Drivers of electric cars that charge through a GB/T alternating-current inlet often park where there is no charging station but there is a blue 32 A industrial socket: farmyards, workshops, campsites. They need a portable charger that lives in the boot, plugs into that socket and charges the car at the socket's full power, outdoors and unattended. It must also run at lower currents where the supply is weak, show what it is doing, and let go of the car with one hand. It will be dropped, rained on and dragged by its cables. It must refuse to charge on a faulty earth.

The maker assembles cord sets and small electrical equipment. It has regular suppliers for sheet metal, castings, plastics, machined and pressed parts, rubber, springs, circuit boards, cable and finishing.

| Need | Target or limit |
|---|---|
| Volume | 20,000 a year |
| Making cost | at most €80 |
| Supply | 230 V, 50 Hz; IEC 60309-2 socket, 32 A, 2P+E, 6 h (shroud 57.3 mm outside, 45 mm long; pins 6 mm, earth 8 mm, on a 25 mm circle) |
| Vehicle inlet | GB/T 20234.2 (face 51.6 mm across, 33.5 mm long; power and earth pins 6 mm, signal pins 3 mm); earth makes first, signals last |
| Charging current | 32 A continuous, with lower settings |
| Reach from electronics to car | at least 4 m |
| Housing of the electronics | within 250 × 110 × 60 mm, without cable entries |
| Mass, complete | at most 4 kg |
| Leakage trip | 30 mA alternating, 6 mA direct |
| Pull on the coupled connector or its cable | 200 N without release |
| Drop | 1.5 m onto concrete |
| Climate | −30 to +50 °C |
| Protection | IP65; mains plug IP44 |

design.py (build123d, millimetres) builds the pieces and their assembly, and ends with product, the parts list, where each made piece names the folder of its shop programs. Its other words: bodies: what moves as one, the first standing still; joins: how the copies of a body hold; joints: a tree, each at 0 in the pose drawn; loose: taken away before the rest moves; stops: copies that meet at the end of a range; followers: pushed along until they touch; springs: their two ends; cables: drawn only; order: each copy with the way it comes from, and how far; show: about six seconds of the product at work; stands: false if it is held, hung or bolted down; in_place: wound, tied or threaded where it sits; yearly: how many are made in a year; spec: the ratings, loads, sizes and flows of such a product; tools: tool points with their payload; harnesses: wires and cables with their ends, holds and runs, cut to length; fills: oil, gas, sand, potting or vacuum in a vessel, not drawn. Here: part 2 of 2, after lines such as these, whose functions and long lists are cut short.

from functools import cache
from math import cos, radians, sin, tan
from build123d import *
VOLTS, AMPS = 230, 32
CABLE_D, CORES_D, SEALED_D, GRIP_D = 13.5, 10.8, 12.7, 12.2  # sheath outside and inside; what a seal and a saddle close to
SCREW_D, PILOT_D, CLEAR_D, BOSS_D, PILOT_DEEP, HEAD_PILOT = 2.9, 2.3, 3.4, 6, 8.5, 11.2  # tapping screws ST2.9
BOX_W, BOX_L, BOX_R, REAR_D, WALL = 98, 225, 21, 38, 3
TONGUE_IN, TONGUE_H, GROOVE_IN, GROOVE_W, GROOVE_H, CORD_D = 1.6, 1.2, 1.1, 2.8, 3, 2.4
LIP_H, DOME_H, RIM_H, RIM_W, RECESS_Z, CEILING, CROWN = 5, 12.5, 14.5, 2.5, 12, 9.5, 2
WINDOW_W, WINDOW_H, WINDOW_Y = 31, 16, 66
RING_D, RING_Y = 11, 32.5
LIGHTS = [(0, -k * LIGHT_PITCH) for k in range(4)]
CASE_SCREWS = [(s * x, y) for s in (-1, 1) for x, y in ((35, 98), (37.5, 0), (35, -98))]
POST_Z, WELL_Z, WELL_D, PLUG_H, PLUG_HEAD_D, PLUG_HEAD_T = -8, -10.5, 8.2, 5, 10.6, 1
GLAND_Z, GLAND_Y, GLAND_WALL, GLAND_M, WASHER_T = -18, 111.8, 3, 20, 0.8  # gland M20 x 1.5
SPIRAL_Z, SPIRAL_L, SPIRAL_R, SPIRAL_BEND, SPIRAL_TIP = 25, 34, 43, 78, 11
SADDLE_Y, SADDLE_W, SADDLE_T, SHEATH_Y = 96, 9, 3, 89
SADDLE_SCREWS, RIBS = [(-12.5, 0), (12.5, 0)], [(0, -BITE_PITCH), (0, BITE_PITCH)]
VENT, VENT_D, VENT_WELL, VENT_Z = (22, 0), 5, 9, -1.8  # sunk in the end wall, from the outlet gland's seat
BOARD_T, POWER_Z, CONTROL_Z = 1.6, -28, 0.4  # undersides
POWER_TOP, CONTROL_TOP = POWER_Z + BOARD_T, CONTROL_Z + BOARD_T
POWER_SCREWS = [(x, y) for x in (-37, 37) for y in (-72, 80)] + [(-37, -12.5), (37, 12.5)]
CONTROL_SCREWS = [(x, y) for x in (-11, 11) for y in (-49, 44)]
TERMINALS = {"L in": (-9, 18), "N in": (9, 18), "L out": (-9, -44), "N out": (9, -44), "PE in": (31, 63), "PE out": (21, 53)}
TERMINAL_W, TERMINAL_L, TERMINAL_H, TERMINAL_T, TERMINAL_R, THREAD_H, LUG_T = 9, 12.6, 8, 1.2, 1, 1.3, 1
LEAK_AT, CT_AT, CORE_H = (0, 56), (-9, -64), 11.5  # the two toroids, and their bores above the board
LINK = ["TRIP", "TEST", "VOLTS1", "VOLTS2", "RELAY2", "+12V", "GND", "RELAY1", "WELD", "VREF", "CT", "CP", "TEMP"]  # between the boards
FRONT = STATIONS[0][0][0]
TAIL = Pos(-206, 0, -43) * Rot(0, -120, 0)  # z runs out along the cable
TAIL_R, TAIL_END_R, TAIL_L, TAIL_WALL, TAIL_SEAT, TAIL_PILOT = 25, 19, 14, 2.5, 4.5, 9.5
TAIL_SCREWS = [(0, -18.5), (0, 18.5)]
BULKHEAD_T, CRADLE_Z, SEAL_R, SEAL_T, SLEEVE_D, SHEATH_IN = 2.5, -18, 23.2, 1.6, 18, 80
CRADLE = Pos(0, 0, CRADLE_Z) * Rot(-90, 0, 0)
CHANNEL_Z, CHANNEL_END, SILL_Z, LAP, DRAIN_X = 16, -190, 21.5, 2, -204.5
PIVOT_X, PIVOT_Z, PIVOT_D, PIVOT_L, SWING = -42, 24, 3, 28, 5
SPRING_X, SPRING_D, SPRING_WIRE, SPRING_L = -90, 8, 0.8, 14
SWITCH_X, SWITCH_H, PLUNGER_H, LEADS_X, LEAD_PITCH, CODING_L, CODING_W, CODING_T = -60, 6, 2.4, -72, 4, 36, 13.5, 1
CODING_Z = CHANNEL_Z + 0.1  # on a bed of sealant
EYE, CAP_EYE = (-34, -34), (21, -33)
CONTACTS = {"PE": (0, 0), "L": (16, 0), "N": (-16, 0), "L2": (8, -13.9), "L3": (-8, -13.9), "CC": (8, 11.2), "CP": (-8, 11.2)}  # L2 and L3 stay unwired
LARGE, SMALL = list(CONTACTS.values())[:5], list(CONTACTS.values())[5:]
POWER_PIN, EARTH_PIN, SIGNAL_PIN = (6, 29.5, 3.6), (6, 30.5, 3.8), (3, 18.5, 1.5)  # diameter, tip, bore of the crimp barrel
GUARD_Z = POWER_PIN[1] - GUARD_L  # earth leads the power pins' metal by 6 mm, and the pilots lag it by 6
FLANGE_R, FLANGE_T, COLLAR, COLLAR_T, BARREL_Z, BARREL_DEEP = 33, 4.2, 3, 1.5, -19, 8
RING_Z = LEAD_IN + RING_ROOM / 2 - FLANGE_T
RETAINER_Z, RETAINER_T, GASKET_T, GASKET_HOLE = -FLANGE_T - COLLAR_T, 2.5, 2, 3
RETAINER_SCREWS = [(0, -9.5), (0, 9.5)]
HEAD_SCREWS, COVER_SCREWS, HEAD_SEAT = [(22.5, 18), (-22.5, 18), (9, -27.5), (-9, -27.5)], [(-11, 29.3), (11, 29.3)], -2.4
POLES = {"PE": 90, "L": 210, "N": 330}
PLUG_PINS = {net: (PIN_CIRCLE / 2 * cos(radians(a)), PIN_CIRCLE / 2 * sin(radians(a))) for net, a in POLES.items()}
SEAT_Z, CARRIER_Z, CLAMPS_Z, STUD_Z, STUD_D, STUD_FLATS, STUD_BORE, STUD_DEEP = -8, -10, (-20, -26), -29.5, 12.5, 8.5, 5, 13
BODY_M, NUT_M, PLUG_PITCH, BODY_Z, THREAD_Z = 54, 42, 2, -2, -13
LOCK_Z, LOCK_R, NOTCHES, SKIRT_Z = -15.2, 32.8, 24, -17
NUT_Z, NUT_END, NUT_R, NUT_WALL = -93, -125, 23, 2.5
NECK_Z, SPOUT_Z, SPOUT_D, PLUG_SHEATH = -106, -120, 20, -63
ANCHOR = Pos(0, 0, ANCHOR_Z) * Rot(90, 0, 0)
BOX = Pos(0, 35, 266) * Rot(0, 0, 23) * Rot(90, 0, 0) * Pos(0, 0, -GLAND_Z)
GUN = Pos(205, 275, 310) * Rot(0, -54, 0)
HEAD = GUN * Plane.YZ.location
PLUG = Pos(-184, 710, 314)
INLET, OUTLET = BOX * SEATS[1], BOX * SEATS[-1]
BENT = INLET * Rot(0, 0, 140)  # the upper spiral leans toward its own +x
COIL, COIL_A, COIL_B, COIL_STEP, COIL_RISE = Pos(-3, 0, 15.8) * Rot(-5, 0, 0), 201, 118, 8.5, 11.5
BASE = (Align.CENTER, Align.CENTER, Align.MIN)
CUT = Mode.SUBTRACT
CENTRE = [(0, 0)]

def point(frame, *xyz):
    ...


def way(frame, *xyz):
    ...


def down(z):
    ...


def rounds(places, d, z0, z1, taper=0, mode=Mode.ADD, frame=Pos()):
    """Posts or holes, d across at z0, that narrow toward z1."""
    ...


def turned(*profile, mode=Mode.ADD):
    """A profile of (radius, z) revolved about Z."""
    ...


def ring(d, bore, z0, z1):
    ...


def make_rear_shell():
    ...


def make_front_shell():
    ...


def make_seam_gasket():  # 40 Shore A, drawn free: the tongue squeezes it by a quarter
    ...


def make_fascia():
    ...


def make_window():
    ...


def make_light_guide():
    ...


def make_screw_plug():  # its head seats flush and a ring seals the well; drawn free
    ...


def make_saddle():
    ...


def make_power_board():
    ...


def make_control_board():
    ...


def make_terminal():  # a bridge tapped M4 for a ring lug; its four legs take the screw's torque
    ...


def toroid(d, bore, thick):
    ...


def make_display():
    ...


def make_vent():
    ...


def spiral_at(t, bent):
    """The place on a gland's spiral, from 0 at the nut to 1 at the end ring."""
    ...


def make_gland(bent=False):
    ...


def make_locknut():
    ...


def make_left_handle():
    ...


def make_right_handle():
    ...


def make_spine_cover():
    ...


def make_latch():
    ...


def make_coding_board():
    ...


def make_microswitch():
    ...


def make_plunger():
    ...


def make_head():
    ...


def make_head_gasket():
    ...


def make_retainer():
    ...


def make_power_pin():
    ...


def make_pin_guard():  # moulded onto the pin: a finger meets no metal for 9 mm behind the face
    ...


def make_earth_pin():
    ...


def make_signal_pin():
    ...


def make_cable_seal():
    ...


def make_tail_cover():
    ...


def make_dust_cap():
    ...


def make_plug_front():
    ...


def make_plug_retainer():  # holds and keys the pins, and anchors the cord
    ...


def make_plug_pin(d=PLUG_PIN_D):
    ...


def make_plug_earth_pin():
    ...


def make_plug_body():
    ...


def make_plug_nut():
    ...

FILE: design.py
def make_plug_seal():  # drawn free: the sleeve stretches over the cable, and the nut squeezes the flange on the spout by a fifth
    bore, rim, free = SEALED_D / 2, SPOUT_D / 2 + 3.5, 3.2
    with BuildPart() as part:
        turned((bore + 0.6, 0), (rim, 0), (rim, free), (bore + 2.6, free), (bore + 1.8, 11), (bore, 11), (bore, 1))
    return part.part


# ---- Standard parts

def screw(d, length, head_d, head_h):
    with BuildPart() as part:
        rounds(CENTRE, head_d, 0, head_h)
        fillet(part.edges().sort_by(Axis.Z)[-1], head_h / 2)
        rounds(CENTRE, d, 0, -length)
        with BuildSketch(down(head_h)):
            Rectangle(d, d / 4)
            Rectangle(d / 4, d)
        extrude(amount=head_h / 2, mode=CUT)
    return part.part


def make_set_screw():
    with BuildPart() as part:
        rounds(CENTRE, 4, 0, -6)
        chamfer(part.edges().sort_by(Axis.Z)[0], 0.45)
        with BuildSketch():
            RegularPolygon(1, 6, major_radius=False)
        extrude(amount=-2, mode=CUT)
    return part.part


def o_ring(bore):
    with BuildPart() as part:
        Torus(bore / 2 + 0.5, 0.5)
    return part.part


def make_pivot():
    with BuildPart() as part:
        Cylinder(PIVOT_D / 2, PIVOT_L, align=BASE)
        chamfer(part.edges().filter_by(GeomType.CIRCLE), 0.3)
    return part.part


# ---- Cables: each is drawn as its sheath, and its cores are the wires of its harness

def lay(*corners):
    """A path that rounds each corner as widely as its neighbours allow; a fourth number is the length that the bend takes to each side."""
    spots, edges = [Vector(*tuple(corner)[:3]) for corner in corners], []
    at = spots[0]
    for given, a, b, c in zip(corners[1:], spots, spots[1:], spots[2:]):
        reach = min((b - at).length - 0.3, *(tuple(given)[3:] or [(c - b).length / 2]))
        start, end = b + (a - b).normalized() * reach, b + (c - b).normalized() * reach
        edges += [Edge.make_line(at, start), Edge.make_tangent_arc(start, b - a, end)]
        at = end
    return Wire(edges + [Edge.make_line(at, spots[-1])])


def mains_path():
    knee = SPIRAL_R * tan(radians(SPIRAL_BEND / 2))
    return lay(point(BOX, 0, SHEATH_Y, GLAND_Z), (*point(BENT, 0, 0, SPIRAL_Z + knee), knee), point(BENT * spiral_at(1, True), 0, 0, 62),
               (-106, 160, 310), (-75, 410, 135), (-86, 560, 26), (*point(PLUG, 0, 0, -290), 85), point(PLUG, 0, 0, PLUG_SHEATH))


def charging_path():
    coil = []
    for k in range(56):
        turn, angle = k / 12, radians(150 + 30 * k)
        coil.append(point(COIL, (COIL_A - COIL_STEP * turn) * cos(angle), (COIL_B - COIL_STEP * turn) * sin(angle), 3.5 + COIL_RISE * turn))
    return lay(point(BOX, 0, -SHEATH_Y, GLAND_Z), (0, 35, 13, 48), point(COIL, -42, 102, 0), point(COIL, -108, 104, 0), *coil,
               (135, 130, 55), (*point(GUN * TAIL, 0, 0, 68), 50), point(GUN * TAIL, 0, 0, -SHEATH_IN))


def sheath(path):
    outer, inner = (Solid.sweep(Wire.make_circle(d / 2, Plane(path @ 0, z_dir=path % 0)), path).faces() for d in (CABLE_D, CORES_D))
    ends = [Face(a.outer_wire(), [b.outer_wire()]) for a, b in zip(outer.filter_by(GeomType.PLANE), inner.filter_by(GeomType.PLANE))]
    return Solid(Shell(ends + (outer + inner).filter_by(GeomType.PLANE, reverse=True)))


def each(frame, places, z, part, turn=Rot()):
    return [frame * Pos(x, y, z) * turn * part for x, y in places]


FLIP = Rot(180, 0, 0)
END = GUN * TAIL
SADDLES = [BOX * Pos(0, SADDLE_Y, GLAND_Z), BOX * Pos(0, -SADDLE_Y, GLAND_Z), END * CRADLE, PLUG * ANCHOR]
STUDS = {net: PLUG * Pos(PLUG_PINS[net]) * Rot(0, 0, angle) for net, angle in POLES.items()}
SWITCH = GUN * Pos(SWITCH_X, 0, CODING_Z + CODING_T)
FERRULES = [GUN * Pos(EYE[0] + 1, 0, EYE[1] - 4.5) * Rot(0, 118, 0), GUN * Pos(CAP_EYE[0] - 2, 0, CAP_EYE[1] - 5) * Rot(0, -122, 0)]

if __name__ == "__main__":
    tapping, long, small = screw(SCREW_D, 9.5, 5.5, 2.4), screw(SCREW_D, 13, 5.5, 2.4), screw(2.2, 9.5, 4.2, 1.8)
    saddle, grub = make_saddle(), make_set_screw()
    assembly = Compound(children=[
        BOX * make_rear_shell(),  # Rear shell-1
        BOX * make_front_shell(),  # Front shell-1
        BOX * Pos(0, 0, GROOVE_H - CORD_D / 2) * make_seam_gasket(),  # Seam gasket-1
        BOX * Pos(0, 0, RECESS_Z) * make_fascia(),  # Fascia-1
        BOX * Pos(0, WINDOW_Y, RECESS_Z) * make_window(),  # Window-1
        *each(BOX, LIGHTS, RECESS_Z, make_light_guide()),  # Light guide
        *each(BOX, CASE_SCREWS, WELL_Z, screw(3.5, 13, 6.6, 2.9), FLIP),  # Case screw
        *each(BOX, CASE_SCREWS, -REAR_D, make_screw_plug()),  # Screw plug
        OUTLET * Pos(*VENT, VENT_Z) * make_vent(),  # Vent membrane-1
        BENT * make_gland(bent=True),  # Inlet gland-1
        OUTLET * Rot(0, 0, 10) * make_gland(),  # Outlet gland-1
        *[place * ring(24, GLAND_M, 0, 1) for place in (INLET, OUTLET)],  # Gland washer
        *[place * Pos(0, 0, -GLAND_WALL) * FLIP * make_locknut() for place in (INLET, OUTLET)],  # Locknut
        *[place * saddle for place in SADDLES],  # Cable saddle
        *[copy for place in SADDLES for copy in each(place, SADDLE_SCREWS, SADDLE_T, long)],  # Saddle screw
        BOX * Pos(0, 0, POWER_Z) * make_power_board(),  # Power board-1
        *each(BOX, TERMINALS.values(), POWER_TOP, make_terminal(), Rot(0, 0, 90)),  # Terminal
        *each(BOX, TERMINALS.values(), POWER_TOP + TERMINAL_H + LUG_T, ring(9, 4.3, 0, 0.5)),  # Spring washer
        *each(BOX, TERMINALS.values(), POWER_TOP + TERMINAL_H + LUG_T + 0.5, screw(4, 8, 8, 3.1)),  # Lug screw
        BOX * Pos(*LEAK_AT, POWER_TOP) * toroid(22.6, 13.5, 11),  # Leakage sensor-1
        BOX * Pos(*CT_AT, POWER_TOP) * toroid(19, 9.5, 8),  # Current transformer-1
        *each(BOX, POWER_SCREWS, POWER_TOP, tapping),  # Board screw
        *each(BOX, CONTROL_SCREWS, CONTROL_Z, tapping, FLIP),  # Board screw
        BOX * Pos(0, 0, CONTROL_Z) * make_control_board(),  # Control board-1
        BOX * Pos(0, WINDOW_Y, CONTROL_TOP) * make_display(),  # Display-1
        BOX * Pos(0, RING_Y, CONTROL_TOP) * ring(10, 9, 0, CEILING - CONTROL_TOP),  # Touch electrode-1
        GUN * make_right_handle(),  # Right handle-1
        GUN * make_left_handle(),  # Left handle-1
        GUN * make_spine_cover(),  # Spine cover-1
        GUN * Pos(PIVOT_X, 0, PIVOT_Z) * make_latch(),  # Latch-1
        GUN * Pos(PIVOT_X, PIVOT_L / 2, PIVOT_Z) * Rot(90, 0, 0) * make_pivot(),  # Pivot pin-1
        GUN * Pos(SPRING_X, 0, CHANNEL_Z) * ring(SPRING_D, SPRING_D - 2 * SPRING_WIRE, 0, SPRING_L),  # Latch spring-1
        GUN * Pos(SWITCH_X, 0, CODING_Z) * make_coding_board(),  # Coding board-1
        SWITCH * make_microswitch(),  # Microswitch-1
        SWITCH * make_plunger(),  # Microswitch plunger-1
        HEAD * make_head(),  # Head-1
        HEAD * Pos(0, 0, FRONT) * make_head_gasket(),  # Head gasket-1
        HEAD * make_earth_pin(),  # Earth pin-1
        *each(HEAD, LARGE[1:], 0, make_power_pin()),  # Power pin
        *each(HEAD, LARGE[1:], GUARD_Z, make_pin_guard()),  # Pin guard
        *each(HEAD, SMALL, 0, make_signal_pin()),  # Signal pin
        *each(HEAD, LARGE, RING_Z, o_ring(POWER_PIN[0])),  # Power O-ring
        *each(HEAD, SMALL, RING_Z, o_ring(SIGNAL_PIN[0])),  # Signal O-ring
        HEAD * Pos(0, 0, RETAINER_Z) * make_retainer(),  # Contact retainer-1
        *each(HEAD, RETAINER_SCREWS, RETAINER_Z - RETAINER_T, tapping, FLIP),  # Retainer screw
        *each(HEAD, HEAD_SCREWS, HEAD_SEAT, long),  # Head screw
        *each(HEAD, COVER_SCREWS, HEAD_SEAT + 0.5, small),  # Cover screw
        END * make_cable_seal(),  # Cable seal-1
        END * make_tail_cover(),  # Tail cover-1
        *each(END, TAIL_SCREWS, TAIL_SEAT, long),  # Tail screw
        HEAD * make_dust_cap(),  # Dust cap-1
        *[place * ring(3.6, 1.3, 0, 8) for place in FERRULES],  # Tether ferrule
        PLUG * make_plug_front(),  # Plug front-1
        STUDS["PE"] * make_plug_earth_pin(),  # Plug earth pin-1
        *[STUDS[net] * make_plug_pin() for net in "LN"],  # Plug pin
        *[place * Pos(7, 0, z) * Rot(0, 90, 0) * grub for place in STUDS.values() for z in CLAMPS_Z],  # Terminal screw
        PLUG * make_plug_retainer(),  # Plug retainer-1
        *each(PLUG, CENTRE, CARRIER_Z - RETAINER_T, tapping, FLIP),  # Retainer screw
        PLUG * make_plug_body(),  # Plug body-1
        PLUG * Plane.ZX.location * Pos(LOCK_Z, 0, LOCK_R) * small,  # Lock screw-1
        PLUG * Pos(0, 0, NUT_END + NUT_WALL) * make_plug_seal(),  # Plug seal-1
        PLUG * make_plug_nut(),  # Plug nut-1
        sheath(mains_path()),  # Mains cable-1
        sheath(charging_path()),  # Charging cable-1
    ])


def copies(name, last, first=1):
    return [f"{name}-{k}" for k in range(first, last + 1)]


def made(name, material, finish, **more):
    return {name: {"folder": name.lower().replace(" ", "_"), "material": material, "finish": finish, **more}}


def thread(male, d, pitch, z0, z1):
    return {"male": male, "d": d, "pitch": pitch, "from": [0, 0, z0], "to": [0, 0, z1]}


def put(names, frame, side, travel):
    """A step of assembly along the frame's z."""
    return {"put": [names] if isinstance(names, str) else names, "from": way(frame, 0, 0, side), "travel": travel}


def at(frame, place, word, direction, **more):
    return {"at": point(frame, *place), word: way(frame, *direction).normalized(), **more}


def lug(terminal, *out):
    post = list(TERMINALS).index(terminal) + 1
    return at(BOX, (*TERMINALS[terminal], POWER_TOP + TERMINAL_H), "out", (*out, 0), on=f"Terminal-{post}", by="ring M4", row=way(BOX, 0, 0, 1))


def cores(first, path, last):
    """The run of a cable's cores along the middle of its sheath."""
    spots = [path @ (k / (path.length // 8)) for k in range(1, int(path.length // 8))]
    return {"via": [first, int(path.length), *spots, last], "dressed": True}  # the sheath holds them, not a fitter's bends


# Wiring
COLOURS = {"L": "6 mm2 brown", "N": "6 mm2 blue", "PE": "6 mm2 green-yellow"}
BORE_Z = POWER_TOP + CORE_H  # through the toroids
HARNESSES = [
    {"name": "Mains lead", "after": "@plug insert",
     "ends": {"L in": lug("L in", 0.25, 1), "N in": lug("N in", -0.25, 1), "PE in": lug("PE in", -1, 0.5),
              **{net: at(STUDS[net], (0, 0, STUD_Z), "out", (0, 0, -1), on=copy, by="ferrule")
                 for net, copy in zip(POLES, ["Plug earth pin-1", *copies("Plug pin", 2)])}},
     "holds": {"box": at(BOX, (0, SHEATH_Y, GLAND_Z), "along", (0, 1, 0), by="Mains cable-1"),
               "plug": at(PLUG, (0, 0, PLUG_SHEATH), "along", (0, 0, 1), by="Mains cable-1")},
     "runs": [cores("box", mains_path(), "plug"), *[["plug", 32 + 2 * (net == "PE"), net] for net in POLES], ["box", 33, "PE in"],
              *[["box", 63, point(BOX, x, LEAK_AT[1], BORE_Z), end] for x, end in ((-3, "L in"), (3, "N in"))]],
     "wires": [[net, f"{net}.1", f"{net} in.1", wire, AMPS * (net != "PE")] for net, wire in COLOURS.items()]},
    {"name": "Charging lead", "after": "Signal pin-2",
     "ends": {"L out": lug("L out", 0, -1), "N out": lug("N out", 0, -1), "PE out": lug("PE out", 0, -1),
              "pilot": {"board": "Power board-1", "ref": "J7"}, "coding": {"board": "Coding board-1", "ref": "J1", "out": way(GUN, 0, 0, -1)},
              **{net: at(HEAD, (*CONTACTS[net], BARREL_Z), "out", (0, 0, -1), on=copy, drawn=copy, by="crimp")
                 for net, copy in zip(["PE", "L", "N", "CC", "CP"], ["Earth pin-1", *copies("Power pin", 2), *copies("Signal pin", 2)])}},
     "holds": {"box": at(BOX, (0, -SHEATH_Y, GLAND_Z), "along", (0, -1, 0), by="Charging cable-1"),
               "handle": at(END, (0, 0, -SHEATH_IN), "along", (0, 0, -1), by="Charging cable-1")},
     "runs": [cores("box", charging_path(), "handle"), ["box", 37, point(BOX, *CT_AT, BORE_Z), "L out"], ["box", 37, "N out"], ["box", 48, "pilot"],
              ["box", 145, *[point(BOX, 27.5, y, BORE_Z) for y in (-42, 5)], "PE out"],
              *[["handle", 125, net] for net in ("PE", "L", "N", "CP")], ["coding", 70, "CC"], ["coding", 70, "PE"]],
     "wires": [["L_OUT", "L out.1", "L.1", COLOURS["L"], AMPS], ["N_OUT", "N out.1", "N.1", COLOURS["N"], AMPS], ["PE", "PE out.1", "PE.1", COLOURS["PE"]],
               ["CP", "pilot.1", "CP.1", "0.75 mm2 orange", 0.02], ["CC", "coding.1", "CC.1", "0.75 mm2 red 600 V", 0.02], ["PE", "coding.2", "PE.1", "AWG26 black 600 V", 0.02]]},
    {"name": "Board link", "after": "Lug screw-6",
     "ends": {"power": {"board": "Power board-1", "ref": "J8"}, "control": {"board": "Control board-1", "ref": "J1"}},
     "runs": [{"via": ["power", 70, point(BOX, 38, 50, -6), "control"], "cover": "sleeve"}],  # its slack lies along the wall, away from the mains
     "wires": [[net, f"power.{k}", f"control.{k}", f"AWG26 {'red' if net == '+12V' else 'black'}", 0.1] for k, net in enumerate(LINK, 1)]}]

SHELL, NYLON = "PC-ABS V0", "PA6-GF30 V0"
BLACK, RUBBER, BLUE, IVORY = "#1b1b1d plastic", "black rubber", "#0b0bd8 plastic", "#f6f3e8 plastic"
GLAND = {"bought": "spiral cable gland M20x1.5 for 10-14 mm, IP68", "material": "PA6", "finish": BLACK, "threads": [thread(True, GLAND_M, 1.5, 0, -9)]}
MICROSWITCH = {"bought": "sealed microswitch, normally closed, 12 V 0.1 A", "material": "PBT-GF30", "finish": BLACK}

product = {
    "name": "Portable EV charger, 7 kW, with GB/T connector",
    "yearly": 20000,
    "pieces": {
        **made("Rear shell", SHELL, BLACK), **made("Front shell", SHELL, BLACK), **made("Seam gasket", "silicone", RUBBER),
        **made("Fascia", "PC V0", "#38383b plastic"), **made("Window", "PC", "clear"), **made("Light guide", "PC", "clear"),
        **made("Screw plug", "silicone", RUBBER), **made("Cable saddle", NYLON, BLACK), **made("Terminal", "brass C260", "tin"),
        **made("Power board", "FR4", "green"), **made("Control board", "FR4", "green"), **made("Coding board", "FR4", "green"),
        **made("Right handle", SHELL, IVORY), **made("Left handle", SHELL, IVORY), **made("Spine cover", SHELL, BLACK), **made("Latch", NYLON, BLACK),
        **made("Latch spring", "stainless steel 304", "stainless steel"), **made("Head", NYLON, BLACK),
        **made("Head gasket", "silicone", RUBBER), **made("Contact retainer", NYLON, BLACK),
        **made("Power pin", "brass C260", "silver"), **made("Earth pin", "brass C260", "silver"), **made("Signal pin", "brass C260", "silver"),
        **made("Pin guard", NYLON, BLACK),
        **made("Cable seal", "rubber EPDM", RUBBER), **made("Tail cover", SHELL, BLACK), **made("Dust cap", "TPE", RUBBER),
        **made("Plug front", "PA6 V0", BLUE, threads=[thread(True, BODY_M, PLUG_PITCH, BODY_Z, THREAD_Z)]),
        **made("Plug body", "PA6 V0", BLUE, threads=[thread(False, BODY_M, PLUG_PITCH, BODY_Z, THREAD_Z - 1), thread(True, NUT_M, PLUG_PITCH, NUT_Z, NECK_Z)]),
        **made("Plug nut", "PA6 V0", "white plastic", threads=[thread(False, NUT_M, PLUG_PITCH, NUT_Z, NECK_Z - 1)]),
        **made("Plug retainer", NYLON, BLACK), **made("Plug seal", "rubber EPDM", RUBBER),
        **made("Plug pin", "brass C360", "nickel"), **made("Plug earth pin", "brass C360", "nickel"),
        "Mains cable": {"bought": "EV cable 3x6 mm2, 450/750 V", "material": "TPU", "finish": RUBBER},
        "Charging cable": {"bought": "EV cable 3x6+0.75 mm2, 450/750 V", "material": "TPU", "finish": RUBBER},
        "Inlet gland": GLAND, "Outlet gland": GLAND,
        "Gland washer": {"bought": "sealing washer M20", "material": "rubber EPDM", "finish": RUBBER},
        "Locknut": {"bought": "gland locknut M20x1.5", "material": "PA6", "finish": BLACK, "threads": [thread(False, GLAND_M, 1.5, 0, 5)]},
        "Vent membrane": {"bought": "push-in membrane vent 5 mm, IP67", "material": "TPE", "finish": RUBBER},
        "Leakage sensor": {"bought": "residual current sensor 30 mA AC 6 mA DC, 12 V 0.1 W", "finish": "blue plastic", "grams": 18},
        "Current transformer": {"bought": "current transformer 50 A 2000:1", "finish": BLACK, "grams": 8},
        "Display": {"bought": "LCD module 128x64, I2C, with backlight, 5 V 0.15 W, -30 to 80 C", "finish": "#9ccbe0 plastic", "grams": 9},
        "Touch electrode": {"bought": "touch key electrode 10 mm", "material": "phosphor bronze", "finish": "nickel", "grams": 0.3},
        "Microswitch": MICROSWITCH, "Microswitch plunger": MICROSWITCH,
        "Tether ferrule": {"bought": "cord end clip for 1.2 mm cord", "material": "PA6", "finish": BLACK},
        "Power O-ring": {"bought": "ORING 6x1"}, "Signal O-ring": {"bought": "ORING 3x1"},
        "Pivot pin": {"bought": "ISO2338 3x28", "finish": "stainless steel"},
        "Case screw": {"bought": "TAPPING 3.5x13"}, "Board screw": {"bought": "TAPPING 2.9x9.5"},
        "Saddle screw": {"bought": "TAPPING 2.9x13"}, "Retainer screw": {"bought": "TAPPING 2.9x9.5"},
        "Head screw": {"bought": "TAPPING 2.9x13", "finish": "stainless steel"}, "Cover screw": {"bought": "TAPPING 2.2x9.5", "finish": "stainless steel"},
        "Tail screw": {"bought": "TAPPING 2.9x13", "finish": "stainless steel"}, "Lock screw": {"bought": "TAPPING 2.2x9.5", "finish": "stainless steel"},
        "Lug screw": {"bought": "ISO7045 M4x8"}, "Terminal screw": {"bought": "ISO4026 M4x6"}, "Spring washer": {"bought": "DIN137 M4"}},
    "bodies": {"frame": [], "latch": ["Latch-1"], "plunger": ["Microswitch plunger-1"], "cap": ["Dust cap-1", "Tether ferrule-2"]},
    "joins": [
        ["Fascia-1", "Front shell-1", "glue"], ["Window-1", "Fascia-1", "glue"],
        *[[plug, "Rear shell-1", "press"] for plug in copies("Screw plug", 6) + ["Vent membrane-1"]],  # the vent's barb also snaps through
        *[[guide, "Fascia-1", "glue"] for guide in copies("Light guide", 4)],
        *[[part, "Power board-1", "solder"] for part in copies("Terminal", 6) + ["Leakage sensor-1", "Current transformer-1"]],
        *[[guard, pin, "overmould"] for guard, pin in zip(copies("Pin guard", 4), copies("Power pin", 4))],
        ["Display-1", "Control board-1", "solder"], ["Touch electrode-1", "Control board-1", "solder"],
        ["Microswitch-1", "Coding board-1", "solder"], ["Coding board-1", "Right handle-1", "glue"], ["Coding board-1", "Left handle-1", "glue"],
        # One closed bead of structural adhesive along wall, partition and bulkhead bonds and seals the halves
        ["Left handle-1", "Right handle-1", "glue"], ["Spine cover-1", "Right handle-1", "glue"], ["Spine cover-1", "Left handle-1", "glue"],
        ["Cable saddle-1", "Mains cable-1", "clamp"], ["Cable saddle-2", "Charging cable-1", "clamp"], ["Cable saddle-3", "Charging cable-1", "clamp"],
        ["Cable saddle-4", "Mains cable-1", "clamp"],
        # In both glands, a nut closes claws and a rubber sleeve round the sheath
        ["Inlet gland-1", "Mains cable-1", "clamp"], ["Outlet gland-1", "Charging cable-1", "clamp"]],
    "joints": [
        {"name": "cap", "type": "slide", "on": "frame", "moves": "cap", "at": HEAD.position, "axis": way(HEAD, 0, 0, 1), "range": [0, 24], "loose": True},
        {"name": "latch", "type": "hinge", "on": "frame", "moves": "latch", "at": point(GUN, PIVOT_X, 0, PIVOT_Z), "axis": way(GUN, 0, -1, 0), "range": [0, SWING]},
        {"name": "plunger", "type": "slide", "on": "frame", "moves": "plunger", "at": SWITCH.position, "axis": way(GUN, 0, 0, 1), "range": [-2, 0]}],
    "stops": [{"joint": "latch", "at": at, "between": ["Latch-1", "Right handle-1"]} for at in (0, SWING)],
    "followers": [{"joint": "plunger", "between": ["Microswitch plunger-1", "Latch-1"], "toward": 1}],
    "springs": [{"copy": "Latch spring-1", "from": ["frame", point(GUN, SPRING_X, 0, CHANNEL_Z)], "to": ["latch", point(GUN, SPRING_X, 0, CHANNEL_Z + SPRING_L)]}],
    "cables": [{"d": 1.2, "finish": RUBBER, "through": [  # the cap's tether
        ["frame", point(GUN, EYE[0], 0, EYE[1]), way(GUN, 0, -1, 0)],
        *[["frame", point(FERRULES[0], 0, 0, z), way(FERRULES[0], 0, 0, 1)] for z in (0, 8)],
        ["frame", point(GUN, -8, 22, -53), way(GUN, 1, 0, 0)],
        *[["cap", point(FERRULES[1], 0, 0, z), way(FERRULES[1], 0, 0, -1)] for z in (8, 0)],
        ["cap", point(GUN, CAP_EYE[0], 0, CAP_EYE[1]), way(GUN, -1, 0, 0)]]}],
    "harnesses": HARNESSES,
    "fills": [{"in": "Right handle-1", "of": "potting", "litres": 0.006}],  # over the coding board and the slot for its leads, before the latch goes in
    "order": [
        {"put": ["Rear shell-1"]},
        put("Vent membrane-1", OUTLET, 1, 10),
        {"group": "power unit", "steps": [{"put": ["Power board-1"]}, put(copies("Terminal", 6) + ["Leakage sensor-1", "Current transformer-1"], BOX, 1, 20)]},
        put("@power unit", BOX, 1, 45), put(copies("Board screw", 6), BOX, 1, 45),
        put(copies("Locknut", 2), BOX, 1, 45),
        put("Gland washer-1", INLET, 1, 15), put("Inlet gland-1", INLET, 1, 20), put("Gland washer-2", OUTLET, 1, 15), put("Outlet gland-1", OUTLET, 1, 20),
        {"put": ["Mains cable-1"], "in_place": "threaded"}, {"put": ["Charging cable-1"], "in_place": "threaded"},
        put(copies("Cable saddle", 2), BOX, 1, 35), put(copies("Saddle screw", 4), BOX, 1, 35),
        {"group": "plug insert", "steps": [
            {"put": ["Plug front-1"]}, put(["Plug earth pin-1", *copies("Plug pin", 2)], PLUG, -1, 65), put("Plug retainer-1", PLUG, -1, 25), put("Retainer screw-3", PLUG, -1, 75),
            # The terminal screws are only started here, and tightened on the cores' ferrules once the lead is laid
            *[{"put": copies("Terminal screw", 2 * k, 2 * k - 1), "from": way(place, 1, 0, 0), "travel": 25} for k, place in enumerate(STUDS.values(), 1)]]},
        put("@plug insert", SADDLES[3], -1, 45), put("Cable saddle-4", SADDLES[3], 1, 30), put(copies("Saddle screw", 8, 7), SADDLES[3], 1, 35),
        put("Plug body-1", PLUG, -1, 75), put("Plug seal-1", PLUG, -1, 25), put("Plug nut-1", PLUG, -1, 35),  # threaded on the lead before it is wired
        put("Lock screw-1", PLUG * Plane.ZX.location, 1, 20),
        put("Tail cover-1", END, -1, 100), put("Cable seal-1", END, -1, 100),
        # The bare contacts are crimped on the cores, and only then loaded into the head
        {"group": "power contacts", "steps": [{"put": copies("Power pin", 4)}, put(copies("Pin guard", 4), HEAD, 1, 10)]},
        put("@power contacts", HEAD, 1, 20), put(["Earth pin-1", *copies("Signal pin", 2)], HEAD, 1, 55),
        put(copies("Power O-ring", 5) + copies("Signal O-ring", 2), HEAD, 1, 40), put("Head gasket-1", HEAD, 1, 40), put("Head-1", HEAD, 1, 40),
        put("Contact retainer-1", HEAD, -1, 25), put(copies("Retainer screw", 2), HEAD, -1, 30),  # threaded on the cores before they are crimped
        put("Right handle-1", SADDLES[2], -1, 45), put("Cable saddle-3", SADDLES[2], 1, 30), put(copies("Saddle screw", 6, 5), SADDLES[2], 1, 35),
        put("Left handle-1", SADDLES[2], 1, 45), put(copies("Head screw", 4), HEAD, 1, 50), put(copies("Tail screw", 2), END, 1, 30),
        {"group": "coding unit", "steps": [{"put": ["Coding board-1"]}, put(["Microswitch-1", "Microswitch plunger-1"], GUN, 1, 15)]},
        put("@coding unit", GUN, 1, 25), put("Latch spring-1", GUN, 1, 25),
        {"group": "lever", "steps": [{"put": ["Latch-1"]}, put("Pivot pin-1", SADDLES[2], 1, 35)]},
        {"put": ["@lever"], "path": [way(GUN, 0, 0, 4.6), way(GUN, -13, 0, 0), way(GUN, 0, 0, 20)]},
        put("Spine cover-1", GUN, 1, 25), put(copies("Cover screw", 2), HEAD, 1, 50),
        put(copies("Spring washer", 6), BOX, 1, 35), put(copies("Lug screw", 6), BOX, 1, 35),
        {"group": "lid", "steps": [
            {"put": ["Front shell-1"]}, put(["Window-1", *copies("Light guide", 4)], BOX, 1, 20), put("Fascia-1", BOX, 1, 15),
            {"group": "control unit", "steps": [{"put": ["Control board-1"]}, put(["Display-1", "Touch electrode-1"], BOX, 1, 15)]},
            put("@control unit", BOX, -1, 30), put(copies("Board screw", 10, 7), BOX, -1, 30), put("Seam gasket-1", BOX, -1, 20)]},
        put("@lid", BOX, 1, 45), put(copies("Case screw", 6), BOX, -1, 50), put(copies("Screw plug", 6), BOX, -1, 15),
        put("Dust cap-1", HEAD, 1, 30), {"put": copies("Tether ferrule", 2), "from": way(GUN, 0, 0, -1), "travel": 20}],
    "show": [{"move": {"cap": 24}, "seconds": 1.5}, {"move": {"latch": SWING}, "seconds": 1}, {"move": {"latch": 0}, "seconds": 0.7}, {"light": True, "seconds": 2.8}],
    "stands": False,
    "spec": {"volts": VOLTS, "amps": AMPS, "hz": 50, "ka": 1.5, "watts_lost": 10, "cooling": "AN", "use": "outdoor", "celsius": [-30, 50], "drop_mm": 1500,
             "ambient": 70,  # in the box at full load, with 40 C outside
             "ip": "IP65",  # box and connector; the plug is IP44
             "loads": [{"on": "Latch-1", "newtons": 200, "way": way(GUN, 1, 0, 0), "at": point(GUN, 3.3, 0, PIVOT_Z - 0.7)},  # the inlet's catch on the hook
                       {"joint": "latch", "newtons": 100}],
             "mates": [["Head-1", "type 2 male", HEAD.position, way(HEAD, 0, 0, -1)], ["Plug front-1", "CEE 32 3 plug"],
                       *[["Rear shell-1", "gland hole M20", place.position, way(place, 0, 0, 1)] for place in (INLET, OUTLET)]],
             "swap": {"pull": way(HEAD, 0, 0, -1), "grip": "Right handle-1", "release": "latch", "live": False, "tools": False}},
}
